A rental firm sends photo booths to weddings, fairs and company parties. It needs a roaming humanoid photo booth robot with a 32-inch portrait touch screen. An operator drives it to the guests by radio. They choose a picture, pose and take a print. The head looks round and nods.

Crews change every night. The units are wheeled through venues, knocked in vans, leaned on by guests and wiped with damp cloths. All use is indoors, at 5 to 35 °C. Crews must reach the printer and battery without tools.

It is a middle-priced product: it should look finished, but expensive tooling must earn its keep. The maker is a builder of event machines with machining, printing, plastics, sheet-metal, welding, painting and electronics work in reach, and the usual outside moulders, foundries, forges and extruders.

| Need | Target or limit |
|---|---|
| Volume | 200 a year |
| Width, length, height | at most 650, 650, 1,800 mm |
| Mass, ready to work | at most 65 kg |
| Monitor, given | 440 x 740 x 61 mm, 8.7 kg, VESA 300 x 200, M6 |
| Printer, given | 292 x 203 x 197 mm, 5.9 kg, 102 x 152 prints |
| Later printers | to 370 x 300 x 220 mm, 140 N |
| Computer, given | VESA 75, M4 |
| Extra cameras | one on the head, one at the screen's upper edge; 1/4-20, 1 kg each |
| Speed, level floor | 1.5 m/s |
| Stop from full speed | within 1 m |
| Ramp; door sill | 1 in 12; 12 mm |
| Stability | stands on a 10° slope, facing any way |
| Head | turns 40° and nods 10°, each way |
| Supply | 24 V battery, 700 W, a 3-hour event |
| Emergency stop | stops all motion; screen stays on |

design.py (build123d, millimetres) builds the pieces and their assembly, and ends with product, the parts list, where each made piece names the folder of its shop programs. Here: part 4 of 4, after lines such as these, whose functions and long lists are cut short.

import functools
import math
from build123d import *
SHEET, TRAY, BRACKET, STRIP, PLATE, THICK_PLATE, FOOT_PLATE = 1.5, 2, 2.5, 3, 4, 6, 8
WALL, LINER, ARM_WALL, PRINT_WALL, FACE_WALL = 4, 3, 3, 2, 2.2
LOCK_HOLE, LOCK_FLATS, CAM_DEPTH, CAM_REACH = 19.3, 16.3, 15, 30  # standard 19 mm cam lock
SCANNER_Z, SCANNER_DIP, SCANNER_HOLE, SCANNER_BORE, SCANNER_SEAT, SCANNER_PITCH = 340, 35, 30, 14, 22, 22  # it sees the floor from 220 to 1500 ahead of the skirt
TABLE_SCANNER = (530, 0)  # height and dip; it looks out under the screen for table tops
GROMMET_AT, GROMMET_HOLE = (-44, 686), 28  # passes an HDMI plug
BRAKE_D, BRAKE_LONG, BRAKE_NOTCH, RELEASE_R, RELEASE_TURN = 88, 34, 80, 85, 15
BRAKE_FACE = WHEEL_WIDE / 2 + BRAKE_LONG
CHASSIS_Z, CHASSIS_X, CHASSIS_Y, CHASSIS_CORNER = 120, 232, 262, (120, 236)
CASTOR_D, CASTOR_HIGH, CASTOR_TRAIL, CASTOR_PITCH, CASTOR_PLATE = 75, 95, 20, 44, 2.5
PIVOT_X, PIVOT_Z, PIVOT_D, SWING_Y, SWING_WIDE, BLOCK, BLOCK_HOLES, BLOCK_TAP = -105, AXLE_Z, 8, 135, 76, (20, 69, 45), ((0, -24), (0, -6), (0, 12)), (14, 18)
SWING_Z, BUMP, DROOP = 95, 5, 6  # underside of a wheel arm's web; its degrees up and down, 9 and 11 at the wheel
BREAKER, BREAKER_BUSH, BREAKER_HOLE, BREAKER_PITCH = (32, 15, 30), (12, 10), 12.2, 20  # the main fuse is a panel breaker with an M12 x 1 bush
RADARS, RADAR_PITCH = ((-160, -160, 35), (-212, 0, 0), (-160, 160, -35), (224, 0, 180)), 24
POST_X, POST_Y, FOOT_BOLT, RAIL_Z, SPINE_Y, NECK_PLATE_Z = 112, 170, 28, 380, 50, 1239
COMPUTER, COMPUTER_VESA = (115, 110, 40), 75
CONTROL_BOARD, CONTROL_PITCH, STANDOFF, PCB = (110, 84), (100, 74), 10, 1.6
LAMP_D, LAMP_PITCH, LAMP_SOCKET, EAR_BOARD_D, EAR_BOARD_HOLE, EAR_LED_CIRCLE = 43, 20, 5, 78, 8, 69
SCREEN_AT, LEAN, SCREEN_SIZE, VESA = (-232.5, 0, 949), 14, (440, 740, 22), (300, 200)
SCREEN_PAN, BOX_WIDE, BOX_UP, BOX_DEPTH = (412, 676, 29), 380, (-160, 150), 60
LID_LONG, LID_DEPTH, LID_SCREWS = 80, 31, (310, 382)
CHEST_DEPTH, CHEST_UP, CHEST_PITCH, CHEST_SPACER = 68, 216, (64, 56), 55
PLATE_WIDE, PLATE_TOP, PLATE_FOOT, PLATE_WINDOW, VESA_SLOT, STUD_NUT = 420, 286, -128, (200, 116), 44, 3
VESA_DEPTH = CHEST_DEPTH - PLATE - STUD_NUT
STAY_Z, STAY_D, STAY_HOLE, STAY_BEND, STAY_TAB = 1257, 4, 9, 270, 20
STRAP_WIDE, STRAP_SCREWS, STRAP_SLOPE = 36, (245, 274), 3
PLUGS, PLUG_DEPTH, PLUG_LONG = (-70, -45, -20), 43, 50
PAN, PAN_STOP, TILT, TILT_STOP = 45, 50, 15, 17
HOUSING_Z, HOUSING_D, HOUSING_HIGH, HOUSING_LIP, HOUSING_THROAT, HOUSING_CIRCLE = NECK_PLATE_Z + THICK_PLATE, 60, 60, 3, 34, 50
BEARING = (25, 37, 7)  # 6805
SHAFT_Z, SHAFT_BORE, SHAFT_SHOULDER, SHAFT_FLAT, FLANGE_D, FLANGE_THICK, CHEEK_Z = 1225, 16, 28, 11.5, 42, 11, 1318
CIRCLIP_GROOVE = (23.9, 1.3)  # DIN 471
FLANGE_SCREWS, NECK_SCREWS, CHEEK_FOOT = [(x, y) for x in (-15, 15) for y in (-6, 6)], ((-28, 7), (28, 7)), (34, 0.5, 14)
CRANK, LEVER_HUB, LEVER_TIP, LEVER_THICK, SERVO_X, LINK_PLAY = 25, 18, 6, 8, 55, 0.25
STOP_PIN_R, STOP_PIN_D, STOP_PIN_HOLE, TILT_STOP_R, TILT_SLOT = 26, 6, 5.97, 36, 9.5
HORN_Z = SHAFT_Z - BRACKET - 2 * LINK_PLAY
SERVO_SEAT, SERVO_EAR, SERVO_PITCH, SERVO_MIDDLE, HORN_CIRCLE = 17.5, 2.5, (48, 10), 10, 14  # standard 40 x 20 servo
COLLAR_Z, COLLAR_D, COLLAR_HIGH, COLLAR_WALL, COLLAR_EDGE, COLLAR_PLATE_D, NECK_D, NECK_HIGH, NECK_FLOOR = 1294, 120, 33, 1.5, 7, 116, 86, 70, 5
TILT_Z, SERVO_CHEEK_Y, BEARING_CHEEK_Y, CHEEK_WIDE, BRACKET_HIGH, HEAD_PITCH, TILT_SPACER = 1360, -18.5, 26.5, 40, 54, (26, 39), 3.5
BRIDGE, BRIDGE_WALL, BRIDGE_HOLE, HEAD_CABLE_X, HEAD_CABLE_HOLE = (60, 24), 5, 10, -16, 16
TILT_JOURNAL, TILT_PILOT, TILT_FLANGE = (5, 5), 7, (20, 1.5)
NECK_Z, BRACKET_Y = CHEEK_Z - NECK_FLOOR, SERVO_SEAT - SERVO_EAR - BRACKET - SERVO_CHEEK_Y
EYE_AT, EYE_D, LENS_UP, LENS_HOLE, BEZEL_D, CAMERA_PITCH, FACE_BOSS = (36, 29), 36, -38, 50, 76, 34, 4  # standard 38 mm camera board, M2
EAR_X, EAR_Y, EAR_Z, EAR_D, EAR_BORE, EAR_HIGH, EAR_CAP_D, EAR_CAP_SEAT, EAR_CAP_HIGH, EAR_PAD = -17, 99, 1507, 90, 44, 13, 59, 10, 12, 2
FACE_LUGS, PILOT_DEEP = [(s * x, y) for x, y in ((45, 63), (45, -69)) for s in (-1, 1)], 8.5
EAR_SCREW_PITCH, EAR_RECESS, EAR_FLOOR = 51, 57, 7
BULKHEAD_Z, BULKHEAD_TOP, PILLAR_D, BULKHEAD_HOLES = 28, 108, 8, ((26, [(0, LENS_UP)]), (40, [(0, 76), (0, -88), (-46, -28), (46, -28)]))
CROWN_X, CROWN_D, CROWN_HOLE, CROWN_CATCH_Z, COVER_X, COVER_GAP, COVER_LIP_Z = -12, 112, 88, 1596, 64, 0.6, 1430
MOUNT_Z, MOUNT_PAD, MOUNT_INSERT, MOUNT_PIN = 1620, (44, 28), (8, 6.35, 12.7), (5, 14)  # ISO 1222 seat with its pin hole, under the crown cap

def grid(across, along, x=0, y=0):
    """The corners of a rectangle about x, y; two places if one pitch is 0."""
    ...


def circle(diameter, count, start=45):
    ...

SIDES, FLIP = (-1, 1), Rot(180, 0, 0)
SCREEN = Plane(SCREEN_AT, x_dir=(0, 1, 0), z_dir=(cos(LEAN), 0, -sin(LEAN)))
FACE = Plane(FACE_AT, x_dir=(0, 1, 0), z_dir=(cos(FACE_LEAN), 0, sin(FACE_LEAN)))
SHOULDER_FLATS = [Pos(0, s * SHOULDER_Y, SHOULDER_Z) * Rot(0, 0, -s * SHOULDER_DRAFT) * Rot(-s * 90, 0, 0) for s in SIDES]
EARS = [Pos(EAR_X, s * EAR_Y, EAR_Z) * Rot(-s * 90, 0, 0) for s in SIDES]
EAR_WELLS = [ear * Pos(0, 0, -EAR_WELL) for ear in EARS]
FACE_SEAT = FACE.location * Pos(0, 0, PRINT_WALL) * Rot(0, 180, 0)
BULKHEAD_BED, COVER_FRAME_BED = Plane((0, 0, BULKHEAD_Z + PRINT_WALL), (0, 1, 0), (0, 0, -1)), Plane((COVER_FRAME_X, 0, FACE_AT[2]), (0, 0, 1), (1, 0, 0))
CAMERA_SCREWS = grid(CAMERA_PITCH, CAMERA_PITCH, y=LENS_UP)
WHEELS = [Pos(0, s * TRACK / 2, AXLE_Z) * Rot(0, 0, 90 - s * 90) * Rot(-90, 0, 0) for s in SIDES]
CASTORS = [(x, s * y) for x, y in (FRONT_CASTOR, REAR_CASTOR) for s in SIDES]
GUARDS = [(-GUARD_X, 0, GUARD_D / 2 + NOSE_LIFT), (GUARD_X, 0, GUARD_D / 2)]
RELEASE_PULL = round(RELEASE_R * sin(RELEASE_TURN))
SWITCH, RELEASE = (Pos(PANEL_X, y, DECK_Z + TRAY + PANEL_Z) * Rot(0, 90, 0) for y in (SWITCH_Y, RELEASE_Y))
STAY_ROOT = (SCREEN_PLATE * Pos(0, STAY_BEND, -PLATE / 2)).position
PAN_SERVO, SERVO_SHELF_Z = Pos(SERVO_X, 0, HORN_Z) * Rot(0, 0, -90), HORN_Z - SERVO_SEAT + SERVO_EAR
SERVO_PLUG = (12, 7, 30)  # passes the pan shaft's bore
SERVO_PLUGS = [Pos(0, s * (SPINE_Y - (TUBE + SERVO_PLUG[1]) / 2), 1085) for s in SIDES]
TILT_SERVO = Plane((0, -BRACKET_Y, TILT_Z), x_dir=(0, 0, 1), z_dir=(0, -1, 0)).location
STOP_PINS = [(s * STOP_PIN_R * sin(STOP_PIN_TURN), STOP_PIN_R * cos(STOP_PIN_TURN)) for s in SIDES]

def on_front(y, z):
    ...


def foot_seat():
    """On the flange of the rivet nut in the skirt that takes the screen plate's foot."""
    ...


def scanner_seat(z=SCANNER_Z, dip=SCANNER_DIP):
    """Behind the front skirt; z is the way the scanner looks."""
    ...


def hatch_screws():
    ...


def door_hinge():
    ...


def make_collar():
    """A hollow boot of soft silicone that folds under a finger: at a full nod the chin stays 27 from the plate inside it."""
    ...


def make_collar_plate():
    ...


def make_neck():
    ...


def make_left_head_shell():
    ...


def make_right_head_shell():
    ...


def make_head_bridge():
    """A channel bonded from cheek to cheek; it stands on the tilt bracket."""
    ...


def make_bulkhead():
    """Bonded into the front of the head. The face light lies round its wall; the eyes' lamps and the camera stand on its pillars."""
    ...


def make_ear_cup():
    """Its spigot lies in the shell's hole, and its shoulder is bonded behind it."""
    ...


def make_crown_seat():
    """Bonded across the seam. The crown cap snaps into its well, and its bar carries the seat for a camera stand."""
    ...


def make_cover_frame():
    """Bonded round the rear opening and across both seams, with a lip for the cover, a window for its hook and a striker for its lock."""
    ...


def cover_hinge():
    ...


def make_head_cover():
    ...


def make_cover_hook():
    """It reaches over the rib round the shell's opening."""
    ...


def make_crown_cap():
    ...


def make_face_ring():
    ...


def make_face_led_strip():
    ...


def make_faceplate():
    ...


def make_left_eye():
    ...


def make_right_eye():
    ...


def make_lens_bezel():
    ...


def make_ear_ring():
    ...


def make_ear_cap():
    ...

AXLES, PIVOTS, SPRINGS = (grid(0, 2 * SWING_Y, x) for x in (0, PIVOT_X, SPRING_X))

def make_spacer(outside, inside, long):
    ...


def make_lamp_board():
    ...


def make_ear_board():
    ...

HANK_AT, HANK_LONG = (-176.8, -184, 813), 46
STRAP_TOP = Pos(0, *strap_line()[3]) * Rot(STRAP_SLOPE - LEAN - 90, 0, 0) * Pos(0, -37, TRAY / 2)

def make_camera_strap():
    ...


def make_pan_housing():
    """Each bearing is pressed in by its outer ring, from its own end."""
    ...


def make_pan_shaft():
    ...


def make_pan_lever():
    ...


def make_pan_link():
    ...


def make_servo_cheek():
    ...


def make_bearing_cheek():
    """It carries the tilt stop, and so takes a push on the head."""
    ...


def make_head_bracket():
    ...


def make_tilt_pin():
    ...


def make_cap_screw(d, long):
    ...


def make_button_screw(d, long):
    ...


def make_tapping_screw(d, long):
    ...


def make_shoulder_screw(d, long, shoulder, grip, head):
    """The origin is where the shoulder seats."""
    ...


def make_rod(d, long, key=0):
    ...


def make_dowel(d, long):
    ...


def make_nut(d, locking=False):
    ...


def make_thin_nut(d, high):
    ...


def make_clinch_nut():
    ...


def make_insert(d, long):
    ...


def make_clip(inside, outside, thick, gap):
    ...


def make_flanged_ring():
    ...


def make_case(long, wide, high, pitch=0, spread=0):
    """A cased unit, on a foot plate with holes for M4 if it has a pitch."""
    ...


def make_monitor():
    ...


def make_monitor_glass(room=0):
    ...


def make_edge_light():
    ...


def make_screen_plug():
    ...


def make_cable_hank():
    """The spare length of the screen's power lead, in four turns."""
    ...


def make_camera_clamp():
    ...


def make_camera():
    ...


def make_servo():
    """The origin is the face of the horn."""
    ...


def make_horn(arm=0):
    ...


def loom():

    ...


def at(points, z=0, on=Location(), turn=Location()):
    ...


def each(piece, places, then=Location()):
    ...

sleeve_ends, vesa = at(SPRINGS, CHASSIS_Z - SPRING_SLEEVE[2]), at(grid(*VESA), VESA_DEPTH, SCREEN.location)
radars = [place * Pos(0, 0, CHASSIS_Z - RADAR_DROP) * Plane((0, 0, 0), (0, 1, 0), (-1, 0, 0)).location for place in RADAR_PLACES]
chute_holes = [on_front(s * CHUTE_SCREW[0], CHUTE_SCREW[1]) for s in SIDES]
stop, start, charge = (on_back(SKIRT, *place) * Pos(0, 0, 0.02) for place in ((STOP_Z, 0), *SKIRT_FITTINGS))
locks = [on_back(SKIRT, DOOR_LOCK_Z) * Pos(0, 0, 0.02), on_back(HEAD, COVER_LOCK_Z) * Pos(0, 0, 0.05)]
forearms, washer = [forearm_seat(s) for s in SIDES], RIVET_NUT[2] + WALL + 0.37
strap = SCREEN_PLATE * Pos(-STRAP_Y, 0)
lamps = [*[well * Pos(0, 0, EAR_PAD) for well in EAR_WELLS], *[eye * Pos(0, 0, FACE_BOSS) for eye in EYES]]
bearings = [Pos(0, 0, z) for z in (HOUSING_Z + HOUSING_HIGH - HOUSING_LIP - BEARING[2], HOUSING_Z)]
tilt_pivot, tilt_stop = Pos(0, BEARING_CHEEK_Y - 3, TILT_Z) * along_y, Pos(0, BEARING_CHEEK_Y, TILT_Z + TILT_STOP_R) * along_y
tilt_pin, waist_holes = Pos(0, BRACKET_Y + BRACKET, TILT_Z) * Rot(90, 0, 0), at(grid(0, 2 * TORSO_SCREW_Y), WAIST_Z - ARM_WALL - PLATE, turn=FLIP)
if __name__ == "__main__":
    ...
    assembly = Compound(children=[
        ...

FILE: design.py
        Pos(-110, 0, STAY_Z) * Rot(0, -90, 0) * make_rod(STAY_D, 90),  # Stay-1
        *each(make_nut(STAY_D), [Pos(STAY_ROOT.X + s * PLATE / 2, 0, STAY_Z) * Rot(0, s * 90, 0) for s in SIDES]),  # Stay nut
        SCREEN.location * make_monitor(),  # Monitor-1
        SCREEN.location * make_monitor_glass(),  # Monitor glass-1
        SCREEN.location * make_edge_light(),  # Edge light-1
        *each(make_cap_screw(4, 8), at(grid(*LID_SCREWS), LID_DEPTH, SCREEN.location)),  # Lid screw
        *each(make_rod(6, 25, key=3), vesa, Pos(0, 0, 16.5)),  # Monitor stud
        *each(make_thin_nut(6, STUD_NUT), vesa),  # Stud nut
        *each(make_spacer(12, 6.4, 1.6), vesa, Pos(0, 0, STUD_NUT + PLATE)),  # Monitor washer
        *each(make_nut(6, True), vesa, Pos(0, 0, STUD_NUT + PLATE + 1.6)),  # Monitor nut
        *each(make_screen_plug(), at([(x, BOX_UP[0]) for x in PLUGS], PLUG_DEPTH, SCREEN.location), Rot(90, 0, 0)),  # Screen plug
        Pos(*HANK_AT) * make_cable_hank(),  # Cable hank-1
        strap * make_camera_strap(),  # Camera strap-1
        *each(make_button_screw(5, 14), at([(0, up) for up in STRAP_SCREWS], -PLATE, strap), FLIP),  # Strap screw
        *each(make_nut(5, True), at([(0, up) for up in STRAP_SCREWS], TRAY, strap)),  # Strap nut
        strap * STRAP_TOP * make_camera_clamp(),  # Camera clamp-1
        strap * STRAP_TOP * Pos(0, 0, -TRAY) * FLIP * make_cap_screw(6.35, 9.5),  # Clamp screw-1

        Pos(0, 0, HOUSING_Z) * make_pan_housing(),  # Pan housing-1
        *each(make_cap_screw(4, 14), at(circle(HOUSING_CIRCLE, 4), NECK_PLATE_Z), FLIP),  # Housing screw
        *each(make_spacer(BEARING[1], 29.3, BEARING[2]), bearings),  # Pan bearing outer
        *each(make_spacer(28.8, BEARING[0], BEARING[2]), bearings),  # Pan bearing inner
        Pos(0, 0, SHAFT_Z) * make_pan_shaft(),  # Pan shaft-1
        Pos(0, 0, HOUSING_Z - 1.2) * make_clip(CIRCLIP_GROOVE[0], 29, 1.2, 3),  # Circlip-1
        Pos(0, 0, SHAFT_Z) * make_pan_lever(),  # Pan lever-1
        Pos(0, -SHAFT_FLAT - 6, SHAFT_Z + LEVER_THICK / 2) * Rot(90, 0, 0) * make_rod(4, 6, key=2),  # Set screw-1
        *each(make_dowel(STOP_PIN_D, 16), at(STOP_PINS, HOUSING_Z - 16)),  # Stop pin
        *each(make_servo(), [PAN_SERVO, TILT_SERVO]),  # Servo
        Pos(SERVO_X, 0, HORN_Z) * make_horn(CRANK),  # Servo arm-1
        TILT_SERVO * make_horn(),  # Servo disc-1
        *each(make_cap_screw(3, 6), at(grid(*SERVO_PITCH, SERVO_MIDDLE), -SERVO_SEAT, PAN_SERVO), FLIP),  # Pan servo screw
        *each(make_cap_screw(3, 10), at(grid(*SERVO_PITCH, SERVO_MIDDLE), SERVO_EAR + BRACKET - SERVO_SEAT, TILT_SERVO)),  # Tilt servo screw
        *each(make_case(*SERVO_PLUG), SERVO_PLUGS),  # Servo plug
        *each(make_nut(3, True), at(grid(*SERVO_PITCH, SERVO_MIDDLE), -SERVO_SEAT, TILT_SERVO), FLIP * Rot(0, 0, 90)),  # Servo nut
        Pos(SERVO_X / 2, CRANK, HORN_Z + LINK_PLAY) * make_pan_link(),  # Pan link-1
        *each(make_shoulder_screw(3, 4, 3.96, SHAFT_Z - HORN_Z, 7), [Pos(0, CRANK, SHAFT_Z) * FLIP, Pos(SERVO_X, CRANK, HORN_Z)]),  # Link screw
        Pos(0, 0, COLLAR_Z) * make_collar(),  # Collar-1
        Pos(0, 0, HOUSING_Z + HOUSING_HIGH) * make_collar_plate(),  # Collar plate-1
        *each(make_cap_screw(3, 8), at(circle(HOUSING_CIRCLE, 4), HOUSING_Z + HOUSING_HIGH + TRAY)),  # Collar screw
        Pos(0, 0, NECK_Z) * make_neck(),  # Neck-1
        Pos(0, 0, CHEEK_Z) * make_servo_cheek(),  # Servo cheek-1
        Pos(0, 0, CHEEK_Z) * make_bearing_cheek(),  # Bearing cheek-1
        *each(make_cap_screw(4, 12), [Pos(x, y, CHEEK_Z + (PLATE if y > 0 else BRACKET)) for x, y in FLANGE_SCREWS]),  # Yoke screw
        *each(make_insert(3, 4), at(NECK_SCREWS, CHEEK_Z)),  # Neck insert
        *each(make_cap_screw(3, 8), at(NECK_SCREWS, CHEEK_Z + PLATE)),  # Neck screw
        tilt_pivot * make_flanged_ring(),  # Tilt bearing outer-1
        tilt_pivot * make_spacer(7.9, 5, 4),  # Tilt bearing inner-1
        tilt_stop * make_spacer(7, 5.2, TILT_SPACER),  # Tilt spacer-1
        tilt_pin * make_tilt_pin(),  # Tilt pin-1
        *each(make_button_screw(3, 6), at(grid(HORN_CIRCLE, 0), -TILT_FLANGE[1], tilt_pin), FLIP),  # Tilt screw
        tilt_stop * Pos(0, 0, TILT_SPACER) * make_cap_screw(5, 10),  # Tilt stop-1
        Pos(0, 0, TILT_Z) * make_head_bracket(),  # Head bracket-1
        *each(make_button_screw(3, 6), at(circle(HORN_CIRCLE, 4), BRACKET, TILT_SERVO)),  # Horn screw
        *each(make_clinch_nut(), at(grid(*HEAD_PITCH), TILT_Z + BRACKET_HIGH - BRACKET), FLIP),  # Head nut
        *each(make_button_screw(4, 10), at(grid(*HEAD_PITCH), TILT_Z + BRACKET_HIGH + BRIDGE_WALL)),  # Head screw

        Location() * make_left_head_shell(),  # Left head shell-1
        Location() * make_right_head_shell(),  # Right head shell-1
        Location() * make_head_bridge(),  # Head bridge-1
        FACE.location * BULKHEAD_BED.location * make_bulkhead(),  # Bulkhead-1
        *each(make_ear_cup(), EAR_WELLS),  # Ear cup
        Location() * make_crown_seat(),  # Crown seat-1
        COVER_FRAME_BED.location * make_cover_frame(),  # Cover frame-1
        Location() * make_head_cover(),  # Head cover-1
        Pos(cover_hinge()) * make_cover_hook(),  # Cover hook-1
        Location() * make_crown_cap(),  # Crown cap-1
        Pos(CROWN_X, 0, MOUNT_Z) * FLIP * make_spacer(*MOUNT_INSERT),  # Crown insert-1

        FACE.location * make_face_led_strip(),  # Face LED strip-1
        FACE.location * make_face_ring(),  # Face ring-1
        *each(make_tapping_screw(2.9, 9.5), at(FACE_LUGS, BULKHEAD_Z + PRINT_WALL, FACE.location)),  # Face screw
        FACE.location * make_faceplate(),  # Faceplate-1
        FACE.location * make_left_eye(),  # Left eye-1
        FACE.location * make_right_eye(),  # Right eye-1
        FACE.location * make_lens_bezel(),  # Lens bezel-1
        FACE_SEAT * Pos(0, LENS_UP, FACE_BOSS) * make_camera(),  # Camera-1
        *each(make_insert(2, 4), at(CAMERA_SCREWS, FACE_BOSS, FACE_SEAT)),  # Camera insert
        *each(make_cap_screw(2, 5), at(CAMERA_SCREWS, FACE_BOSS + PCB, FACE_SEAT)),  # Camera screw
        *each(make_ear_board(), lamps[:2]),  # Ear board
        *each(make_lamp_board(), lamps[2:]),  # Lamp board
        *each(make_tapping_screw(2.9, 9.5), [place for lamp in lamps for place in at(grid(LAMP_PITCH, 0), PCB, lamp)]),  # Lamp screw
        *each(make_ear_ring(), EARS),  # Ear ring
        *each(make_tapping_screw(2.9, 13), [place for ear in EARS for place in at(grid(EAR_SCREW_PITCH, 0), EAR_FLOOR, ear)]),  # Ear screw
        *each(make_ear_cap(), EARS, Pos(0, 0, EAR_CAP_SEAT)),  # Ear cap
    ])

    def n(name, first, last=None):
        """Copies 1 to first, or first to last."""
        return [f"{name}-{k}" for k in (range(first, last + 1) if last else range(1, first + 1))]

    def made(material, finish, *names):
        return {name: {"folder": name.lower().replace(" ", "_"), "material": material, "finish": finish} for name in names}

    def standard(size, *names, **more):
        return {name: {"bought": size, **more} for name in names}

    def unit(name, grams, finish="black plastic", material="ABS", **more):
        return {"bought": name, "grams": grams, "finish": finish, "material": material, **more}

    def threads(d, pitch, z0, z1, places=((0, 0),), male=False):
        return [{"male": male, "d": d, "pitch": pitch, "from": [x, y, z0], "to": [x, y, z1]} for x, y in places]

    def join(how, these, those):
        """Each of these with its share of those."""
        these, those = ([side] if isinstance(side, str) else side for side in (these, those))
        return [[copy, those[k * len(those) // len(these)], how] for k, copy in enumerate(these)]

    def hinge(name, on, moves, place, axis, **more):
        return {"name": name, "type": "hinge", "on": on, "moves": moves, "at": list(place), "axis": list(axis), **more}

    def put(copies, way=None, travel=30, **more):
        return {"put": [copies] if isinstance(copies, str) else copies, **({"from": list(way), "travel": travel} if way else {}), **more}

    def group(name, *steps):
        return {"group": name, "steps": list(steps)}

    def out_of(place, side=1):
        return tuple(place.z_axis.direction * side)

    def castor(k):
        return [f"Castor plate-{k}", f"Castor fork-{k}", f"Castor wheel-{k}"]

    def lock_in(k):
        return put([f"Lock barrel-{k}", f"Lock knob-{k}"], out_of(locks[k - 1])), *[put(f"{name}-{k}", out_of(locks[k - 1], -1)) for name in ("Lock nut", "Lock cam", "Cam screw")]

    UP, DOWN, FORE, AFT, LEFT, RIGHT = (0, 0, 1), (0, 0, -1), (-1, 0, 0), (1, 0, 0), (0, -1, 0), (0, 1, 0)
    BOTH = ((1, "left", LEFT), (2, "right", RIGHT))
    GLOSS, MATT, POWDER = "#0b0b0d paint", "#28282a plastic", "black paint"
    HUB = "brushless hub motor 6.5 inch 24 V 150 W with Hall sensors, encoder and spring-applied brake 8 N m 24 V 20 W with hand release and its switch"
    CASTOR = "swivel plate castor 75 mm, 20 mm offset, polyurethane tread, ball races, 60 kg"
    OMNI, PULL = "omni wheel 50 mm, three rows of polyurethane rollers, on an 8 mm bush, 45 kg", "twist-to-lock pull knob 16 mm with two Bowden cables"
    SERVO = "programmable steel-geared servo 7.4 V 60 kg cm, 40 x 20"
    MONITOR = "32 inch touch monitor 12 V 45 W with RGB LED edge"
    LOCK, STOP = "quarter-turn cam lock 19 mm with wing knob and detent", "emergency stop switch 22 mm, latching, 1 NC, 10 A"
    front, face = out_of(SCREEN.location, -1), out_of(FACE_SEAT)
    torso_straps, over_wheels = ["Left torso strap-1", "Right torso strap-1"], ["Castor nut-11", "Castor nut-15"]
    head_shells, head_frame = ["Left head shell-1", "Right head shell-1"], ["Bulkhead-1", "Head bridge-1", "Crown seat-1", "Cover frame-1"]

    product = {
        "name": "Humanoid photo booth robot",
        "yearly": 200,
        "pieces": {
            **made("mild steel S235", POWDER, "Chassis plate", "Wheel arm", "Frame foot", "Post", "Cross rail", "Long rail", "Spine", "Waist plate", "Chest bar", "Chest plate",
                   "Servo shelf", "Neck plate"),
            **made("structural steel S355", POWDER, "Camera strap", "Nose leg", "Tail leg"),
            **made("aluminium 5052-H32", POWDER, "Screen plate", "Printer shelf"),
            **made("spring steel", "steel", "Wheel spring"),
            **made("silicone", MATT, "Collar"),
            **made("structural steel S355", "zinc steel", "Bearing cheek", "Head bracket"),
            **made("steel DC01", POWDER, "Radar bracket"),
            **made("mild steel S235", "zinc steel", "Shoulder plate"),
            **made("stainless steel 303", "stainless steel", "Pivot pin", "Tilt pin"),
            **made("acetal (POM)", "black plastic", "Printer guide"),
            **made("aluminium 6061-T6", "aluminium", "Axle saddle", "Axle cap", "Castor spacer", "Shelf spacer", "Spring sleeve", "Pivot block", "Pan housing", "Pan shaft", "Pan lever"),
            **made("aluminium 5052-H32", "aluminium", "Battery tray", "Computer tray", "Power tray", "Board tray", "Print tray", "Pan link", "Servo cheek", "Collar plate"),
            **made("ABS", GLOSS, "Front skirt", "Rear skirt", "Door", "Chest", "Back", "Hatch", "Ear cap", "Head cover", "Print chute", "Left head shell", "Right head shell"),
            **made("ABS", MATT, "Seam strap", "Left torso strap", "Right torso strap", "Door jamb", "Door striker", "Door hook", "Skirt lug", "Torso foot", "Neck",
                   "Head bridge", "Crown seat"),
            **made("PETG", MATT, "Hatch frame", "Cover frame"),
            **made("PETG", "white plastic", "Bulkhead", "Ear cup"),
            **made("PA6", GLOSS, "Left arm", "Right arm", "Left shoulder cap", "Right shoulder cap", "Waist band"),
            **made("PA12", GLOSS, "Crown cap", "Lens bezel", "Scanner holder", "Table holder"),
            **made("PA12", MATT, "Cover hook"),
            **made("PA12", "#fffaf0 plastic", "Face ring"),
            **made("acrylic", "#17131a plastic", "Faceplate"),
            **made("acrylic", "#ff7be0 plastic", "Ear ring"),
            **made("resin", "#6a55f0 plastic", "Left eye", "Right eye"),
            **made("FR4", "green plastic", "Control board", "Lamp board", "Ear board"),

            "Hub stator": unit(HUB, 1400, "steel", "steel C45"),
            "Hub brake": unit(HUB, 920, "blackened steel", "steel C45"),
            "Brake lever": unit(HUB, 45, "zinc steel", "steel DC01"),
            "Hub rotor": unit(HUB, 1000, "dark grey paint", "aluminium A380"),
            "Tyre": unit(HUB, 450, "black rubber", "rubber"),
            "Castor plate": unit(CASTOR, 110, "zinc steel", "steel DC01"),
            "Castor fork": unit(CASTOR, 130, "zinc steel", "steel DC01"),
            "Castor wheel": unit(CASTOR, 110, "dark grey plastic", "PA6"),
            "Guard wheel": unit(OMNI, 50, "dark grey plastic", "PA6"),
            "Guard bush": unit(OMNI, 20, "zinc steel", "steel C45"),
            "Buffer": unit("rubber buffer 16 x 12 with an M5 x 8 stud", 6, "black rubber", "rubber", threads=threads(5, 0.8, 0, -8, male=True)),
            "Droop washer": unit("body washer 6.4 x 20 x 1.5", 3.3, "zinc steel", "steel DC01"),
            "Release body": unit(PULL, 40, "chrome", "zinc", threads=threads(16, 1, 0, -14, male=True)),
            "Release knob": unit(PULL, 20, "#e0b020 plastic"),
            **{name: unit("time-of-flight sensor, 8 x 8 zones over 45 degrees, to 3 m, RS-485, 5 V 0.5 W", 10) for name in ("Floor scanner", "Table scanner")},
            "Cliff sensor": unit("infrared distance sensor M12, 20 to 300 mm, RS-485, 5 V 0.1 W", 12, threads=threads(12, 1, 0, -14, male=True)),
            "Motion sensor": unit("tilt and shock sensor, 6 axes, RS-485, 5 V 0.1 W", 20),
            "Charge diode": unit("ideal diode module 60 V 10 A", 25, "aluminium", "aluminium 6063-T6"),
            "Socket cap": unit("push-on rubber cap for a GX16 socket", 2, "black rubber", "rubber"),
            "Battery": unit("lithium battery pack 25.9 V 20 Ah with protection board (BMS) 50 A, switch input and thermistor", 2900, "blue plastic"),
            "Foam pad": unit("self-adhesive foam pad 50 x 14 x 3", 0.3, "black foam", "foam"),
            "Battery strap": unit("webbing strap 25 x 600 with cam buckle", 40, "black fabric", "fabric"),
            "Radar": unit("24 GHz FMCW ranging radar module, 0.1 to 8 m, RS-485, 5 V 0.4 W", 20, threads=threads(3, 0.5, 0, 7, grid(RADAR_PITCH, 0))),
            "Printer": unit("dye-sublimation photo printer 4 x 6 inch, 230 V 300 W", 5900, "dark grey plastic"),
            "Printer strap": unit("webbing strap 25 x 1200 with cam buckle", 50, "black fabric", "fabric"),
            "Inverter": unit("sine inverter 24 V to 230 V 600 W", 1100, "aluminium", "aluminium 6063-T6"),
            "Computer": unit("mini computer 12 V 25 W with Wi-Fi and Bluetooth", 550, threads=threads(4, 0.7, 0, 8, grid(COMPUTER_VESA, COMPUTER_VESA))),
            "Motor driver": unit("two-channel brushless driver 24 V 2 x 15 A with two brake outputs", 350, POWDER, "aluminium 6063-T6"),
            "Fuse block": unit("blade fuse block 32 V 100 A, 7 ways, with minus bar", 140),
            "Drive relay": unit("changeover relay 40 A, coil 12 V, maxi size with contacts for 30 V DC, in its socket", 50),
            "Brake resistor": unit("aluminium-housed resistor 2.2 ohm 50 W", 35, "brass", "aluminium 6063-T6"),
            "Main fuse": unit("resettable fuse: thermal panel circuit breaker 50 A 32 V DC, push to reset", 25, threads=threads(BREAKER_BUSH[0], 1, 0, BREAKER_BUSH[1], male=True)),
            "Charge fuse": unit("panel fuse holder with 7 A fuse", 15, threads=threads(15, 1, 0, -14, male=True)),
            "Earth tag": unit("crimp ring terminal M4", 1, "zinc steel", "copper"),
            "Servo plug": unit("keyed inline plug and socket MR30, 3 ways 15 A, in a self-adhesive clip", 4),
            "Main switch": unit("rotary battery switch 22 mm 48 V 100 A", 45, "red plastic", threads=threads(22, 1, 0, -14, male=True)),
            "Charge socket": unit("charge socket GX16, 3 pins, 7 A", 15, "chrome", "zinc", threads=threads(16, 1, 0, -14, male=True)),
            "Start button": unit("flush push button 16 mm 3 A, latching", 15, "stainless steel", "stainless steel 304", threads=threads(16, 1, 0, -14, male=True)),
            "Stop switch": unit(STOP, 40, "chrome", "zinc", threads=threads(22, 1, 0, -14, male=True)),
            "Stop button": unit(STOP, 10, "#b3141c plastic"),
            "Lock barrel": unit(LOCK, 20, "chrome", "zinc", threads=threads(19, 1, 0, -14, male=True)),
            "Lock knob": unit(LOCK, 22, "chrome", "zinc", threads=threads(4, 0.7, -CAM_DEPTH - 1.8, 8 - CAM_DEPTH)),
            "Lock cam": unit("straight cam for a cam lock, 6 mm square drive", 10, "zinc steel", "steel DC01"),
            **{name: unit(f"panel nut M{d}x1", round(d / 5.5, 1), "chrome", "brass C360", threads=threads(d, 1, 0, -3))
               for name, d in (("Nut M12", 12), ("Nut M15", 15), ("Nut M16", 16), ("Lock nut", 19), ("Nut M22", 22))},
            **{name: unit(f"DC converter 24 V to {rating}", 110, "aluminium", "aluminium A380")
               for name, rating in (("Converter 12 V", "12 V 10 A"), ("Converter 7 V", "7.4 V 10 A"), ("Converter 5 V", "5 V 5 A"))},
            "Radio receiver": unit("2.4 GHz joystick receiver 5 V with fail-safe", 15),
            "Hem trim": unit("push-on edge trim, U section for 4 mm", 35, "#e6e4d8 plastic", "TPE"),
            "Grommet": unit("grommet for a 28 mm hole", 3, "black rubber", "rubber"),
            "Leg grommet": unit("grommet for a 14 mm hole", 1, "black rubber", "rubber"),
            "Chassis grommet": unit("oval grommet for a 54 x 14 slot", 2, "black rubber", "rubber"),
            "Edge strip": unit("push-on edge trim, U section for 2 mm", 3, "black rubber", "TPE"),
            **{name: unit("blind rivet nut M5, flat head, knurled", 2, "zinc steel", "cold-heading steel C10C", threads=threads(5, 0.8, -3, -9)) for name in ("Forearm nut", "Skirt nut")},
            **{name: unit("body washer 5.3 x 20 x 1.5", 3.5, "zinc steel", "steel DC01") for name in ("Forearm washer", "Torso washer", "Plate washer")},
            "Chest spacer": unit("hexagon standoff M8 x 55, male and female", 55, "zinc steel", "free-cutting steel 11SMnPb30",
                                 threads=threads(8, 1.25, 0, -10, male=True) + threads(8, 1.25, CHEST_SPACER, CHEST_SPACER - 16)),
            "Crown insert": unit("heat-set insert 1/4-20 UNC x 12.7", 2.5, "brass", "brass C360", threads=threads(6.35, 1.27, 0, MOUNT_INSERT[2])),
            "Monitor": unit(MONITOR, 6400, POWDER, "steel DC01", threads=threads(6, 1, VESA_DEPTH, BOX_DEPTH - 10, grid(*VESA)) + threads(4, 0.7, LID_DEPTH, LID_DEPTH - 10, grid(*LID_SCREWS))),
            "Monitor glass": unit(MONITOR, 2200, "#07090f plastic", "glass"),
            "Edge light": unit(MONITOR, 110, "#19c4f5 plastic", "PC"),
            "Screen plug": unit("moulded cable end with strain relief", 8, "black rubber", "PVC"),
            "Cable hank": unit("hank of 4.5 mm cable with its tie", 25, "black rubber", "rubber"),
            "Camera clamp": unit("quick-release clamp for a 38 mm dovetail", 55, POWDER, "aluminium 6061-T6", threads=threads(6.35, 1.27, 0, 9)),
            "Clamp screw": unit("socket screw 1/4-20 UNC x 3/8", 5, "blackened steel", "bolt steel 23MnB4", threads=threads(6.35, 1.27, 0, -9.5, male=True)),
            "Servo": unit(SERVO, 85),
            "Servo arm": unit(SERVO, 6, "aluminium", "aluminium 6061-T6", threads=threads(3, 0.5, 0, -4, [(0, CRANK)])),
            "Servo disc": unit(SERVO, 5, "aluminium", "aluminium 6061-T6", threads=threads(3, 0.5, 0, -4, circle(HORN_CIRCLE, 4))),
            "Link screw": unit("shoulder screw 4 x 3, M3", 1.3, "stainless steel", "stainless steel 303", threads=threads(3, 0.5, 0, -4, male=True)),
            "Circlip": unit("circlip DIN 471 25 x 1.2", 2, "blackened steel", "spring steel", flexible=True),
            "Tilt bearing outer": unit("flanged ball bearing F695ZZ 5 x 13 x 4", 2, "steel", "bearing steel 100Cr6"),
            "Tilt bearing inner": unit("flanged ball bearing F695ZZ 5 x 13 x 4", 1, "steel", "bearing steel 100Cr6"),
            "Tilt spacer": unit("spacer sleeve 5.2 x 7 x 3.5", 0.5, "brass", "brass C360"),
            "Camera": unit("8 megapixel USB camera module 5 V 1 W, 38 x 38", 25),
            "Face LED strip": unit("addressable white COB LED strip, 320 LEDs a metre, 8 mm, 5 V 4 W", 12, "white plastic", "PET", flexible=True),
            # Machine screws in metal get medium threadlocker, which is not listed
            **standard("BEARING 6805", "Pan bearing outer", "Pan bearing inner"),
            **standard("ISO4762 M8x60", "Guard screw"),
            **standard("ISO4762 M8x30", "Axle screw"),
            **standard("ISO4762 M8x12", "Foot screw"),
            **standard("ISO4762 M8x16", "Chest screw"),
            **standard("ISO4762 M6x50", "Droop screw"),
            **standard("ISO4762 M6x40", "Castor screw"),
            **standard("ISO4762 M6x16", "Block screw"),
            **standard("ISO4762 M5x16", "Torso screw", "Forearm screw", "Plate screw"),
            **standard("ISO4762 M5x12", "Skirt screw"),
            **standard("ISO4762 M5x10", "Tilt stop"),
            **standard("ISO4762 M5x8", "Leg screw"),
            **standard("ISO4762 M4x14", "Housing screw"),
            **standard("ISO4762 M4x12", "Yoke screw"),
            **standard("ISO4762 M4x8", "Unit screw", "Computer screw", "Sensor screw"),
            **standard("ISO4762 M4x8", "Lid screw", finish="stainless steel"),
            **standard("ISO4762 M4x6", "Battery tray screw", "Bracket screw"),
            **standard("ISO4762 M3x10", "Tilt servo screw"),
            **standard("ISO4762 M3x8", "Neck screw", "Collar screw"),
            **standard("ISO4762 M3x6", "Radar screw", "Board screw", "Pan servo screw"),
            **standard("ISO4762 M2x5", "Camera screw"),
            **standard("ISO7380 M6x20", "Arm screw"),
            **standard("ISO7380 M5x14", "Strap screw", finish="stainless steel"),
            **standard("ISO7380 M4x25", "Guide screw"),
            **standard("ISO7380 M4x16", "Shelf screw"),
            **standard("ISO7380 M4x10", "Chute screw", finish="blackened steel"),
            **standard("ISO7380 M4x10", "Head screw"),
            **standard("ISO7380 M4x8", "Cam screw"),
            **standard("ISO7380 M3x6", "Horn screw", "Tilt screw"),
            **standard("ISO10642 M4x10", "Hatch screw", finish="blackened steel"),
            **standard("TAPPING 4.2x13", "Tray screw"),
            **standard("TAPPING 2.9x13", "Ear screw"),
            **standard("TAPPING 2.9x9.5", "Lamp screw", "Face screw", "Scanner screw"),
            **standard("ISO4026 M6x25", "Monitor stud", finish="stainless steel"),
            **standard("ISO4026 M4x6", "Set screw"),
            **standard("ROD M4x90", "Stay", finish="blackened steel"),
            **standard("ISO2338 6x16", "Stop pin"),
            **standard("ISO4032 M4", "Stay nut", finish="blackened steel"),
            **standard("ISO4035 M6", "Stud nut", finish="stainless steel"),
            **standard("ISO7040 M6", "Monitor nut", finish="stainless steel"),
            **standard("ISO7040 M8", "Guard nut"),
            **standard("ISO7040 M6", "Castor nut", "Droop nut"),
            **standard("ISO10511 M4", "Earth nut"),
            **standard("STUD M4x10", "Earth stud"),
            **standard("ISO10511 M3", "Servo nut"),
            **standard("ISO7040 M5", "Strap nut", finish="stainless steel"),
            **standard("DIN6799 6", "Pin clip"),
            **standard("INSERT M5x8", "Lug insert", "Torso insert"),
            **standard("INSERT M4x6", "Chute insert", "Hatch insert"),
            **standard("INSERT M3x4", "Neck insert"),
            **standard("INSERT M2x4", "Camera insert"),
            **standard("ISO7089 M6", "Arm washer", "Monitor washer"),
            **standard("CLINCH M4", "Tray nut", "Head nut"),
            **standard("STANDOFF M3x10", "Standoff"),
        },
        "bodies": {
            "base": ["Chassis plate-1"],
            **{f"{side} wheel": [f"Hub rotor-{k}", f"Tyre-{k}"] for k, side, _ in BOTH},
            **{f"{side} wheel arm": [f"Wheel arm-{k}", f"Axle saddle-{k}", f"Axle cap-{k}", *n("Axle screw", 4 * k - 3, 4 * k), f"Hub stator-{k}", f"Hub brake-{k}"] for k, side, _ in BOTH},
            **{f"{side} brake lever": [f"Brake lever-{k}"] for k, side, _ in BOTH},
            "release knob": ["Release knob-1"],
            "nose wheel": ["Guard wheel-1"],
            "tail wheel": ["Guard wheel-2"],
            **{f"castor {part} {k}": [f"Castor {part}-{k}"] for part in ("fork", "wheel") for k in range(1, 5)},
            "neck": ["Pan shaft-1", *n("Pan bearing inner", 2), "Circlip-1", "Pan lever-1", "Set screw-1", "Link screw-1", "Neck-1", "Servo cheek-1", "Bearing cheek-1",
                     *n("Yoke screw", 4), "Tilt bearing outer-1", "Servo-2", *n("Tilt servo screw", 4), *n("Servo nut", 4),
                     *n("Neck insert", 2), *n("Neck screw", 2), "Tilt stop-1", "Tilt spacer-1"],
            "pan crank": ["Servo arm-1", "Link screw-2"],
            "pan link": ["Pan link-1"],
            "head": ["Head bracket-1", "Servo disc-1", *n("Horn screw", 4), "Tilt bearing inner-1", "Tilt pin-1", *n("Tilt screw", 2), *n("Head nut", 4), "Crown insert-1", *n("Camera insert", 4),
                     *n("Head screw", 4), *head_shells, *head_frame, *n("Ear cup", 2), "Crown cap-1",
                     "Face LED strip-1", "Face ring-1", "Faceplate-1", "Left eye-1", "Right eye-1", "Lens bezel-1", "Camera-1",
                     *n("Camera screw", 4), *n("Lamp board", 2), *n("Ear board", 2), *n("Lamp screw", 8), *n("Face screw", 4), *n("Ear ring", 2), *n("Ear screw", 4), *n("Ear cap", 2)],
            "door": ["Door-1", "Door hook-1", "Lock barrel-1", "Lock nut-1"],
            "door knob": ["Lock knob-1", "Lock cam-1", "Cam screw-1"],
            "head cover": ["Head cover-1", "Cover hook-1", "Lock barrel-2", "Lock nut-2"],
            "cover knob": ["Lock knob-2", "Lock cam-2", "Cam screw-2"],
            "stop button": ["Stop button-1"],
        },
        "joins": [
            # MIG fillets
            *join("weld", n("Post", 4), n("Frame foot", 4)), *join("weld", n("Post", 4), n("Cross rail", 2)),
            *[pair for rail in n("Cross rail", 2) for pair in join("weld", n("Long rail", 2), rail)],
            *[pair for other in (n("Long rail", 2), n("Chest bar", 2), "Waist plate-1", "Servo shelf-1", "Neck plate-1") for pair in join("weld", n("Spine", 2), other)],
            *join("weld", n("Chest bar", 2), "Chest plate-1"),
            # Methacrylate adhesive
            *[pair for half in ("Front skirt-1", "Rear skirt-1") for pair in join("glue", n("Seam strap", 2), half)],
            *join("glue", ["Rear skirt-1", *n("Skirt lug", 2), *n("Skirt lug", 5, 6), "Scanner holder-1", "Table holder-1"], "Front skirt-1"), *join("glue", ["Door jamb-1", *n("Skirt lug", 3, 4)], "Rear skirt-1"),
            *join("glue", "Door striker-1", "Door jamb-1"), *join("glue", "Door hook-1", "Door-1"), *join("glue", "Cover hook-1", "Head cover-1"),
            *[pair for half in ("Chest-1", "Back-1") for pair in join("glue", n("Torso foot", 2) + torso_straps, half)],
            *join("glue", n("Shoulder plate", 2), torso_straps), *join("glue", "Hatch frame-1", "Back-1"),
            *join("glue", "Back-1", "Chest-1"),
            *[pair for half in head_shells for pair in join("glue", head_frame, half)], *join("glue", *head_shells), *join("glue", n("Ear cup", 2), head_shells),
            *join("glue", ["Face ring-1", "Left eye-1", "Right eye-1", "Lens bezel-1"], "Faceplate-1"),
            # Silicone, which peels off to reach the screws
            *join("glue", ["Left shoulder cap-1", "Right shoulder cap-1"], ["Left arm-1", "Right arm-1"]), *join("glue", n("Ear cap", 2), n("Ear ring", 2)),
            # Elastic sealant round the waist, where the torso's screws also clamp the band
            *join("glue", ["Chest-1", "Back-1", *n("Torso foot", 2)], "Waist band-1"),
            # Retaining compound on slip fits, so that no force goes through the balls
            *join("glue", n("Pan bearing inner", 2), "Pan shaft-1"), *join("glue", "Tilt bearing inner-1", "Tilt pin-1"),
            # Self-adhesive
            *join("glue", "Face LED strip-1", "Bulkhead-1"), *join("glue", n("Servo plug", 2), n("Spine", 2)), *join("glue", "Radio receiver-1", "Board tray-1"),
            *join("glue", n("Foam pad", 4), "Battery tray-1"),
            # Self-clinching
            *join("press", [*n("Tray nut", 4), "Earth stud-1"], "Computer tray-1"), *join("press", [*n("Tray nut", 5, 16), "Earth stud-2"], "Power tray-1"),
            *join("press", n("Tray nut", 17, 22) + n("Standoff", 4), "Board tray-1"), *join("press", n("Head nut", 4), "Head bracket-1"),
            *join("press", n("Tray nut", 23, 24), "Printer shelf-1"),
            # The inserts are knurled and melted in
            *join("press", n("Lug insert", 12), n("Skirt lug", 6)), *join("press", n("Torso insert", 2), n("Torso foot", 2)), *join("press", n("Chute insert", 2), "Print chute-1"),
            *join("press", n("Hatch insert", 4), "Hatch frame-1"), *join("press", n("Neck insert", 2), "Neck-1"),
            *join("press", n("Camera insert", 4), "Bulkhead-1"), *join("press", "Crown insert-1", "Crown seat-1"),
            *join("press", n("Forearm nut", 2), ["Left arm-1", "Right arm-1"]), *join("press", "Skirt nut-1", "Front skirt-1"),  # and then upset behind the wall
            *join("press", n("Stop pin", 2), "Neck plate-1"), *join("press", "Tilt bearing outer-1", "Bearing cheek-1"),
            *join("press", n("Pan bearing outer", 2), "Pan housing-1"),
            *join("press", n("Screen plug", 3), "Monitor-1"), *join("press", "Socket cap-1", "Charge socket-1"),  # plugged in by hand
            # Push-on trims
            *join("clamp", ["Front skirt-1", "Rear skirt-1"], "Hem trim-1"), *join("clamp", n("Edge strip", 4), ["Computer tray-1", "Power tray-1"]),
            *join("snap", "Collar-1", "Collar plate-1"),  # stretched over the plate's rim
            *join("snap", "Crown cap-1", "Crown seat-1"),  # its barbs have ramps both ways, and let go at about 60 N
            # Each strap also runs under the sheet on which its unit stands; the hank is held by a cable tie
            *join("tie", "Printer-1", "Printer strap-1"), *[["Battery-1", strap, "tie"] for strap in n("Battery strap", 2)], *join("tie", "Cable hank-1", "Screen plate-1"),
        ],
        "joints": [
            # The four castors and the tail wheel carry the body; spring and own weight press each drive wheel down with 85 N. The arms follow a ramp's foot of 7 degrees or a sill of 15
            *[hinge(f"{side} wheel arm", "base", f"{side} wheel arm", (*PIVOTS[k - 1], PIVOT_Z), LEFT, range=[-DROOP, BUMP]) for k, side, _ in BOTH],
            *[hinge(f"{side} wheel", f"{side} wheel arm", f"{side} wheel", WHEELS[k - 1].position, LEFT) for k, side, _ in BOTH],
            *[hinge(f"{side} brake lever", f"{side} wheel arm", f"{side} brake lever", (WHEELS[k - 1] * Pos(0, 0, BRAKE_FACE + 2)).position, way, range=[0, RELEASE_TURN]) for k, side, way in BOTH],
            {"name": "brake release", "type": "slide", "on": "base", "moves": "release knob", "at": list(RELEASE.position), "axis": AFT, "range": [0, RELEASE_PULL],
             "holds_by": ["Release body-1", "Release knob-1"]},
            *[hinge(name, "base", name, place, LEFT) for name, place in zip(("nose wheel", "tail wheel"), GUARDS)],
            *[hinge(f"castor swivel {k}", "base", f"castor fork {k}", (x, y, CASTOR_HIGH - 9), UP) for k, (x, y) in enumerate(CASTORS, 1)],
            *[hinge(f"castor wheel {k}", f"castor fork {k}", f"castor wheel {k}", (x + CASTOR_TRAIL, y, CASTOR_D / 2), LEFT) for k, (x, y) in enumerate(CASTORS, 1)],
            # The head's ranges are the controller's; its pins and its slot stop it a few degrees beyond them
            hinge("head pan", "base", "neck", (0, 0, HOUSING_Z + HOUSING_HIGH / 2), UP, range=[-PAN, PAN]),
            hinge("pan crank", "base", "pan crank", PAN_SERVO.position, UP),
            hinge("pan link", "neck", "pan link", (0, CRANK, HORN_Z + 1.5), UP),
            hinge("head tilt", "neck", "head", (0, 0, TILT_Z), RIGHT, range=[-TILT, TILT]),
            # Door and head cover have no hinge: each swings on its hook and is then lifted out
            hinge("door", "base", "door", door_hinge(), RIGHT, range=[0, 8], after={"door lock": 90}, lifts_off=True, holds_by="hand"),
            hinge("door lock", "door", "door knob", locks[0].position, out_of(locks[0]), range=[0, 90], holds_by=["Lock barrel-1", "Lock knob-1"]),
            hinge("head cover", "head", "head cover", cover_hinge(), RIGHT, range=[0, 8], after={"cover lock": 90}, lifts_off=True, holds_by="hand"),
            hinge("cover lock", "head cover", "cover knob", locks[1].position, out_of(locks[1]), range=[0, 90], holds_by=["Lock barrel-2", "Lock knob-2"]),
            {"name": "stop button", "type": "slide", "on": "base", "moves": "stop button", "at": list(stop.position), "axis": out_of(stop, -1), "range": [0, 3],
             "holds_by": ["Stop switch-1", "Stop button-1"]},
        ],
        "loops": [{"between": ["pan link", "pan crank"], "at": [SERVO_X, CRANK, HORN_Z + 1.5], "axis": UP}],
        "couples": [{"follows": f"{side} brake lever", "drive": "brake release", "ratio": RELEASE_TURN / RELEASE_PULL, "cable": True} for _, side, _ in BOTH],
        "stops": [{"joint": f"{side} wheel arm", "at": end, "between": [f"Wheel arm-{k}", f"{name}-{k}"]} for k, side, _ in BOTH for end, name in ((-DROOP, "Droop washer"), (BUMP, "Buffer"))],
        "springs": [{"copy": f"Wheel spring-{k}", "from": [f"{side} wheel arm", [*SPRINGS[k - 1], SWING_Z + STRIP]], "to": ["base", [*SPRINGS[k - 1], CHASSIS_Z]]} for k, side, _ in BOTH],
        "rolls": {"along": FORE, "wheels": [*[[f"{side} wheel", f"Tyre-{k}"] for k, side, _ in BOTH], *[[f"castor wheel {k}", f"Castor wheel-{k}"] for k in range(1, 5)],
                                            ["tail wheel", "Guard wheel-2"]]},
        "drives": [
            # Springs close the brakes whenever the driver has no power. The tyres hold on 7 degrees and skid at 1.3 m/s2, before the rear castors lift
            # It ramps at 0.5 m/s2, takes sills forward, and stops for an obstacle, a drop, a jolt, a stalled wheel or a lean of 8 degrees
            *[{"joint": f"{side} wheel", "by": [f"Hub stator-{k}", f"Hub rotor-{k}"], "rated": 5, "peak": 12, "speed": 1042, "brake": True} for k, side, _ in BOTH],  # 1.5 m/s
            # The servos stall at 5.9 N m and are set to 60% of it, under 75 N at the chin; the gap round the neck takes no finger, and the collar gives way under the chin
            {"joint": "head pan", "by": ["Servo-1", "Servo arm-1"], "rated": 2, "peak": 3.5, "speed": 60},
            {"joint": "head tilt", "by": ["Servo-2", "Servo disc-1"], "rated": 2, "peak": 3.5, "speed": 60},
        ],
        "tools": [{"on": "Crown seat-1", "at": [CROWN_X, 0, MOUNT_Z], "payload_kg": 1}],  # a small camera, whose stand is screwed to the seat under the crown cap
        "carries": [{"on": ["Printer shelf-1"], "newtons": 140}, {"on": ["Camera clamp-1"], "newtons": 10}],
        # Rails:  24 V (22 to 30), 34 A with all loads at their rating: battery, 50 A main fuse at its plug, main switch (the isolator for transport), fuse block
        #         29.4 V, 5 A from the charger: capped charge socket, blocking diode, 7 A fuse at the battery's plug, its protection board
        #         24 V, 2 x 15 A peak, 1.7 A for the brakes and 3.4 A for the servos: 40 A fuse, drive relay, motor driver and 7.4 V converter
        #         230 V, 300 W with peaks to 600 (30 A at 22 V): 35 A fuse, inverter, for the printer; earth to a stud on both deck trays, and by their screws to the frame
        #         12 V, 10 A: 7.5 A fuse, converter, for computer, monitor, control board and relay coil
        #         7.4 V, 10 A: from the drive relay by a 5 A fuse in the lead, converter, through the control board to the servos (4.5 A each at their torque limit)
        #         5 V, 5 A: 2 A fuse, converter, through the control board to the ear boards, the eyes' lamp boards and the face strip, which one data line switches, and dims to 2.5 A in all
        #         5 V, 1 A: regulator on the control board, for the radio, the radars, the other sensors and their bus (0.65 A)
        # Hub motors, Hall sensors, encoders, brakes and their release switches: motor driver, one 6 mm lead each; the driver takes a serial lead from the control board
        # Pan and tilt servos with their position sensors, radars, table scanner, cliff and motion sensors (RS-485), radio, charge interlock: control board, one lead each
        # Floor scanner: on the same bus, by a lead from the table scanner
        # Stop button: in series with the relay's coil on the control board. It cuts all four drives, closes the brakes and leaves the computer on;
        #         the relay's resting contact puts the brake resistor across the driver
        # Release knob, behind the door: pulled and twisted, it holds both brakes open by Bowden cables, with no power, to wheel the robot by hand; their switches then block the drives
        # Start button: the switch input of the battery's protection board; the computer starts with its supply
        # Camera, touch screen, printer: USB to the computer: HDMI
        # A lead with several cores is one cable; cable ties and most plugs are left out
        "cables": loom(),
        "order": [
            group("frame", put(n("Frame foot", 4)), put(n("Post", 4), UP), put(n("Cross rail", 2), UP), put(n("Long rail", 2), UP), put(n("Spine", 2), UP),
                  put("Waist plate-1", UP, 300), put(n("Chest bar", 2), FORE), put("Chest plate-1", FORE), put("Neck plate-1", UP), put("Servo shelf-1", AFT)),
            put("Chassis plate-1"),
            put(n("Buffer", 2), DOWN), put(n("Droop screw", 2), UP, 55), put(n("Spring sleeve", 2), DOWN, 50), put(n("Wheel spring", 2), DOWN, 50),
            *[step for k, side, way in BOTH for step in (
                group(f"{side} drive", put(f"Wheel arm-{k}"), put(f"Pivot block-{k}", UP), put(f"Pivot pin-{k}", way, 90), put(n("Pin clip", 2 * k - 1, 2 * k), DOWN),
                      put(f"Axle saddle-{k}", DOWN), put([f"{name}-{k}" for name in ("Hub stator", "Hub brake", "Brake lever", "Hub rotor", "Tyre")], DOWN, 60), put(f"Axle cap-{k}", DOWN),
                      put(n("Axle screw", 4 * k - 3, 4 * k), UP, 40)),
                put(f"@{side} drive", DOWN, 70))],
            put(n("Block screw", 6), UP), put(n("Droop washer", 2), DOWN), put(n("Droop nut", 2), DOWN),
            put(n("Castor spacer", 16), DOWN), *[put(castor(k), DOWN, 60) for k in range(1, 5)], put(n("Castor screw", 16), UP, 45),
            put([nut for nut in n("Castor nut", 16) if nut not in over_wheels], DOWN, 10), put(over_wheels, path=[[0, 0, -10], [80, 0, 0]]),
            put(["Charge fuse-1", *n("Cliff sensor", 2)], UP, 45), put(["Nut M15-1", *n("Nut M12", 2)], DOWN, 45), put("Main fuse-1", DOWN), put("Nut M12-3", UP),
            put("Motion sensor-1", DOWN), put(n("Sensor screw", 2), DOWN),
            *[step for k, radar in enumerate(radars, 1) for step in (
                group(f"radar {k}", put(f"Radar bracket-{k}"), put(f"Radar-{k}", out_of(radar)), put(n("Radar screw", 2 * k - 1, 2 * k), out_of(radar, -1))), put(f"@radar {k}", DOWN))],
            put(n("Bracket screw", 8), DOWN, 12), put(n("Chassis grommet", 2), UP),
            group("battery tray", put("Battery tray-1"), put(n("Foam pad", 4), UP, 70)), put("@battery tray", DOWN, 90), put(n("Battery tray screw", 4), DOWN),
            put(n("Nose leg", 2) + n("Tail leg", 2), DOWN), put(n("Leg screw", 8), DOWN), *[put([f"Guard wheel-{k}", f"Guard bush-{k}"], DOWN, 45) for k in (1, 2)],
            put(n("Guard screw", 2), RIGHT, 65), put(n("Guard nut", 2), LEFT, 15), put("Leg grommet-1", RIGHT, 15),
            put("@frame", UP), put(n("Foot screw", 4), DOWN),
            group("shelf", put("Printer shelf-1"), put(n("Tray nut", 23, 24), DOWN), put("Print tray-1", UP), put(n("Unit screw", 23, 24), UP)),
            put(n("Shelf spacer", 6), UP), put("@shelf", path=[[0, 0, 5], [330, 0, 0]]), put(n("Shelf screw", 2), UP), put(n("Printer guide", 2), UP), put(n("Guide screw", 4), UP),
            group("computer tray", put("Computer tray-1"), put([*n("Tray nut", 4), "Earth stud-1"], DOWN), put("Earth tag-1", UP), put("Earth nut-1", UP), put(n("Edge strip", 2), AFT),
                  put(["Inverter-1", "Computer-1"], UP), put(n("Unit screw", 4), UP), put(n("Computer screw", 4), DOWN)),
            group("power tray", put("Power tray-1"), put([*n("Tray nut", 5, 16), "Earth stud-2"], DOWN), put("Earth tag-2", UP), put("Earth nut-2", UP), put(n("Edge strip", 3, 4), FORE),
                  put("Main switch-1", AFT, 45), put("Nut M22-1", FORE, 45), put(["Release body-1", "Release knob-1"], AFT, 50), put("Nut M16-1", FORE, 45),
                  put(["Motor driver-1", "Fuse block-1", "Drive relay-1", "Brake resistor-1", "Charge diode-1"], UP), put(n("Unit screw", 5, 16), UP)),
            group("board tray", put("Board tray-1"), put(n("Tray nut", 17, 22) + n("Standoff", 4), FORE),
                  put(["Converter 12 V-1", "Converter 7 V-1", "Converter 5 V-1", "Radio receiver-1", "Control board-1"], AFT), put(n("Unit screw", 17, 22) + n("Board screw", 4), AFT)),
            put("@computer tray", UP), put("@power tray", UP), put(n("Tray screw", 8), UP, 90), put("@board tray", AFT), put(n("Tray screw", 9, 12), AFT),
            put(n("Stop pin", 2), UP),
            group("pan unit", put("Pan housing-1"), put(["Pan bearing outer-1", "Pan bearing inner-1"], UP),
                  put(["Pan bearing outer-2", "Pan bearing inner-2"], DOWN), put("Pan shaft-1", UP, 85), put("Circlip-1", DOWN)),
            put("@pan unit", UP), put(n("Housing screw", 4), DOWN, 20), put("Pan lever-1", DOWN, 12), put("Set screw-1", LEFT, 10),
            put("Servo-1", DOWN), put(n("Pan servo screw", 4), DOWN), put("Servo plug-1", RIGHT),
            put("Servo arm-1", UP), put("Pan link-1", AFT, 80), put("Link screw-1", DOWN, 12), put("Link screw-2", UP, 12),
            put("Battery-1", path=[[0, 0, 100], [300, 0, 0]]), *[put(copy, in_place="tied") for copy in n("Battery strap", 2)],
            group("door", put("Door-1"), put("Door hook-1", FORE), *lock_in(1)),
            *[group(f"lug {k}", put(f"Skirt lug-{k}"), put(n("Lug insert", 2 * k - 1, 2 * k), DOWN)) for k in range(1, 7)],
            group("chute", put("Print chute-1"), *[put(f"Chute insert-{k}", out_of(hole)) for k, hole in enumerate(chute_holes, 1)]),
            group("scanner", put("Scanner holder-1"), put("Floor scanner-1", out_of(scanner_seat(), -1)), put(n("Scanner screw", 2), out_of(scanner_seat(), -1))),
            group("table scanner", put("Table holder-1"), put("Table scanner-1", AFT), put(n("Scanner screw", 3, 4), AFT)),

            group("skirt", put("Rear skirt-1"), put("Door jamb-1", FORE), put("Door striker-1", FORE), put("Seam strap-1", RIGHT), put("Seam strap-2", LEFT), put("Front skirt-1", FORE),
                  *[put(f"@lug {k}", RIGHT if k % 2 else LEFT) for k in range(1, 5)], put("@lug 5", AFT), put("@lug 6", AFT), put("@scanner", out_of(on_front(0, SCANNER_Z), -1)), put("@table scanner", out_of(on_front(0, TABLE_SCANNER[0]), -1)), put("@chute", AFT),
                  *[put(f"Chute screw-{k}", out_of(hole)) for k, hole in enumerate(chute_holes, 1)], put("Hem trim-1", DOWN), put("Grommet-1", out_of(on_front(*GROMMET_AT))),
                  put(["Stop switch-1", "Stop button-1"], out_of(stop), 45), put("Nut M22-2", out_of(stop, -1), 40),
                  put("Start button-1", out_of(start)), put("Nut M16-2", out_of(start, -1)), put("Charge socket-1", out_of(charge)), put("Nut M16-3", out_of(charge, -1)),
                  put("Socket cap-1", out_of(charge)), put("Skirt nut-1", out_of(foot_seat()))),
            *[group(f"{side} torso foot", put(f"Torso foot-{k}"), put(f"Torso insert-{k}", DOWN)) for k, side, _ in BOTH],
            group("hatch frame", put("Hatch frame-1"), *[put(f"Hatch insert-{k}", out_of(screw)) for k, screw in enumerate(hatch_screws(), 1)]),
            *[group(f"{side} torso strap", put(torso_straps[k - 1]), put(f"Shoulder plate-{k}", out_of(SHOULDER_FLATS[k - 1], -1))) for k, side, _ in BOTH],
            group("back", put("Back-1"), put("@hatch frame", FORE, 120), put("@left torso strap", FORE), put("@right torso strap", FORE)),
            *[group(f"{side} arm", put(f"{side.title()} arm-1"), put(f"Forearm nut-{k}", out_of(forearms[k - 1]))) for k, side, _ in BOTH],
            group("body", put("Chest-1"), put("@left torso foot", RIGHT), put("@right torso foot", LEFT), put("@back", AFT), put("Waist band-1", DOWN),
                  *[step for k, side, way in BOTH for step in (
                      put(f"@{side} arm", way, 250), *[put(n(name, 2 * k - 1, 2 * k), out_of(SHOULDER_FLATS[k - 1]), 110) for name in ("Arm washer", "Arm screw")],
                      put(f"{side.title()} shoulder cap-1", UP, 120))],
                  put("@skirt", DOWN, 250), *[put(f"Forearm {part}-{k}", out_of(forearms[k - 1]), 420) for part in ("washer", "screw") for k in (1, 2)]),  # straight through the doorway
            put("@body", UP, 1300), put(n("Skirt screw", 12), DOWN), put(n("Chest spacer", 4), front, 70),
            *[put(n(name, 2), path=[[0, 0, -200], [60, 0, 0], [0, 0, -100], [200, 0, 0]]) for name in ("Torso washer", "Torso screw")],  # on an upright driver, in at the doorway
            put("Stay-1", FORE, 60), put("Stay nut-2", FORE),
            group("screen mount", put("Screen plate-1"), put("Camera strap-1", AFT), put(n("Strap screw", 2), front), put(n("Strap nut", 2), out_of(strap)),
                  put("Camera clamp-1", UP), put("Clamp screw-1", out_of(strap * STRAP_TOP, -1), 12)),
            put("@screen mount", FORE, 90), put(n("Chest screw", 4), front, 70), put("Stay nut-1", FORE), *[put(f"Plate {part}-1", out_of(foot_seat()), 80) for part in ("washer", "screw")],
            # Thin nuts lock the studs in the monitor; a spanner reaches the nuts behind the plate from either side
            group("monitor", put(["Monitor-1", "Monitor glass-1", "Edge light-1"]), put(n("Screen plug", 3), tuple(-SCREEN.y_dir)),
                  *[put(n(name, 4), out_of(strap)) for name in ("Lid screw", "Monitor stud", "Stud nut")]),
            put("@monitor", front, 60),
            *[put(n(name, 2 * k - 1, 2 * k), path=[list(SCREEN.z_dir * 11), list(Vector(way) * 160)]) for name in ("Monitor washer", "Monitor nut") for k, _, way in BOTH],
            put("Cable hank-1", in_place="tied"),
            group("collar", put("Collar plate-1"), put("Collar-1", UP)), put("@collar", UP), put(n("Collar screw", 4), UP),
            group("servo cheek", put("Servo cheek-1"), put("Servo-2", RIGHT), put(n("Tilt servo screw", 4), LEFT), put(n("Servo nut", 4), RIGHT), put("Servo disc-1", LEFT)),
            group("bearing cheek", put("Bearing cheek-1"), put(["Tilt bearing outer-1", "Tilt bearing inner-1"], RIGHT)),
            group("head bracket", put("Head bracket-1"), put(n("Head nut", 4), DOWN)),
            group("tilt unit", put("@servo cheek"), put("@head bracket", UP, 60), put(n("Horn screw", 4), LEFT), put("@bearing cheek", DOWN, 70),
                  put("Tilt pin-1", RIGHT), put(n("Tilt screw", 2), RIGHT), put("Tilt spacer-1", RIGHT), put("Tilt stop-1", RIGHT)),
            group("neck", put("Neck-1"), put(n("Neck insert", 2), UP, 80), put("@tilt unit", UP, 80), put(n("Neck screw", 2), UP, 120)),
            put("@neck", UP), put(n("Yoke screw", 4), UP, 140),
            put("Servo plug-2", path=[[0, -20, 0], [0, 0, 30], [150, 0, 0]]),
            put("Hatch-1", AFT), *[put(f"Hatch screw-{k}", out_of(screw)) for k, screw in enumerate(hatch_screws(), 1)],
            group("face", put("Faceplate-1"), put(["Left eye-1", "Right eye-1"], out_of(FACE.location)), put("Lens bezel-1", face), put("Face ring-1", out_of(FACE.location))),
            group("head cover", put("Head cover-1"), put("Cover hook-1", FORE), *lock_in(2)),
            group("bulkhead", put("Bulkhead-1"), put(n("Camera insert", 4), face)), group("crown seat", put("Crown seat-1"), put("Crown insert-1", UP)),
            *[group(f"{side} head shell", put(head_shells[k - 1]), put(f"Ear cup-{k}", out_of(EARS[k - 1], -1), 110)) for k, side, _ in BOTH],
            group("head", put("@left head shell"), *[put(part, RIGHT, 110) for part in ("@bulkhead", "Head bridge-1", "@crown seat", "Cover frame-1", "@right head shell")],
                  put([*n("Lamp board", 2), "Camera-1"], face), put(n("Lamp screw", 5, 8) + n("Camera screw", 4), face),
                  put("Face LED strip-1", in_place="wound"), put("@face", face, 50), put(n("Face screw", 4), out_of(FACE.location), 190),
                  *[put(copies, way) for k, _, way in BOTH
                    for copies in (f"Ear board-{k}", n("Lamp screw", 2 * k - 1, 2 * k), f"Ear ring-{k}", n("Ear screw", 2 * k - 1, 2 * k), f"Ear cap-{k}")]),
            put("@head", UP, 80), put(n("Head screw", 4), UP, 230), put("Crown cap-1", UP),
            # The printer slides in and out through the doorway, where its plugs and its buckle lie
            put("Printer-1", AFT, 380), put("Printer strap-1", in_place="tied"),
            # Head cover and door are hung in with their locks turned open, and then locked
            put("@head cover", turn={"at": list(cover_hinge()), "axis": RIGHT, "angle": 8}, path=[[0, 0, 12], [40, 0, 0]]),
            put("@door", turn={"at": list(door_hinge()), "axis": RIGHT, "angle": 8}, path=[[0, 0, 10], [200, 0, 0]]),
        ],
        "show": [{"move": {"roll": 450}, "seconds": 1.5}, {"move": {"head pan": PAN}, "seconds": 0.8}, {"move": {"head pan": -PAN, "head tilt": TILT}, "seconds": 1.5},
                 {"move": {"head pan": 0, "head tilt": -TILT}, "seconds": 0.8}, {"light": True, "seconds": 0.6}, {"move": {"roll": 0, "head tilt": 0}, "seconds": 1.3}],
        "spec": {
            "grams": 45000 + 5900 + 550,
            "size": [None, 590, 1630], "volts": 24, "watts": 700,
            "mates": [["Monitor-1", "VESA 300x200"], ["Computer tray-1", "VESA 75"], ["Camera clamp-1", "1/4-20"], ["Crown insert-1", "1/4-20"]],
        },
    }
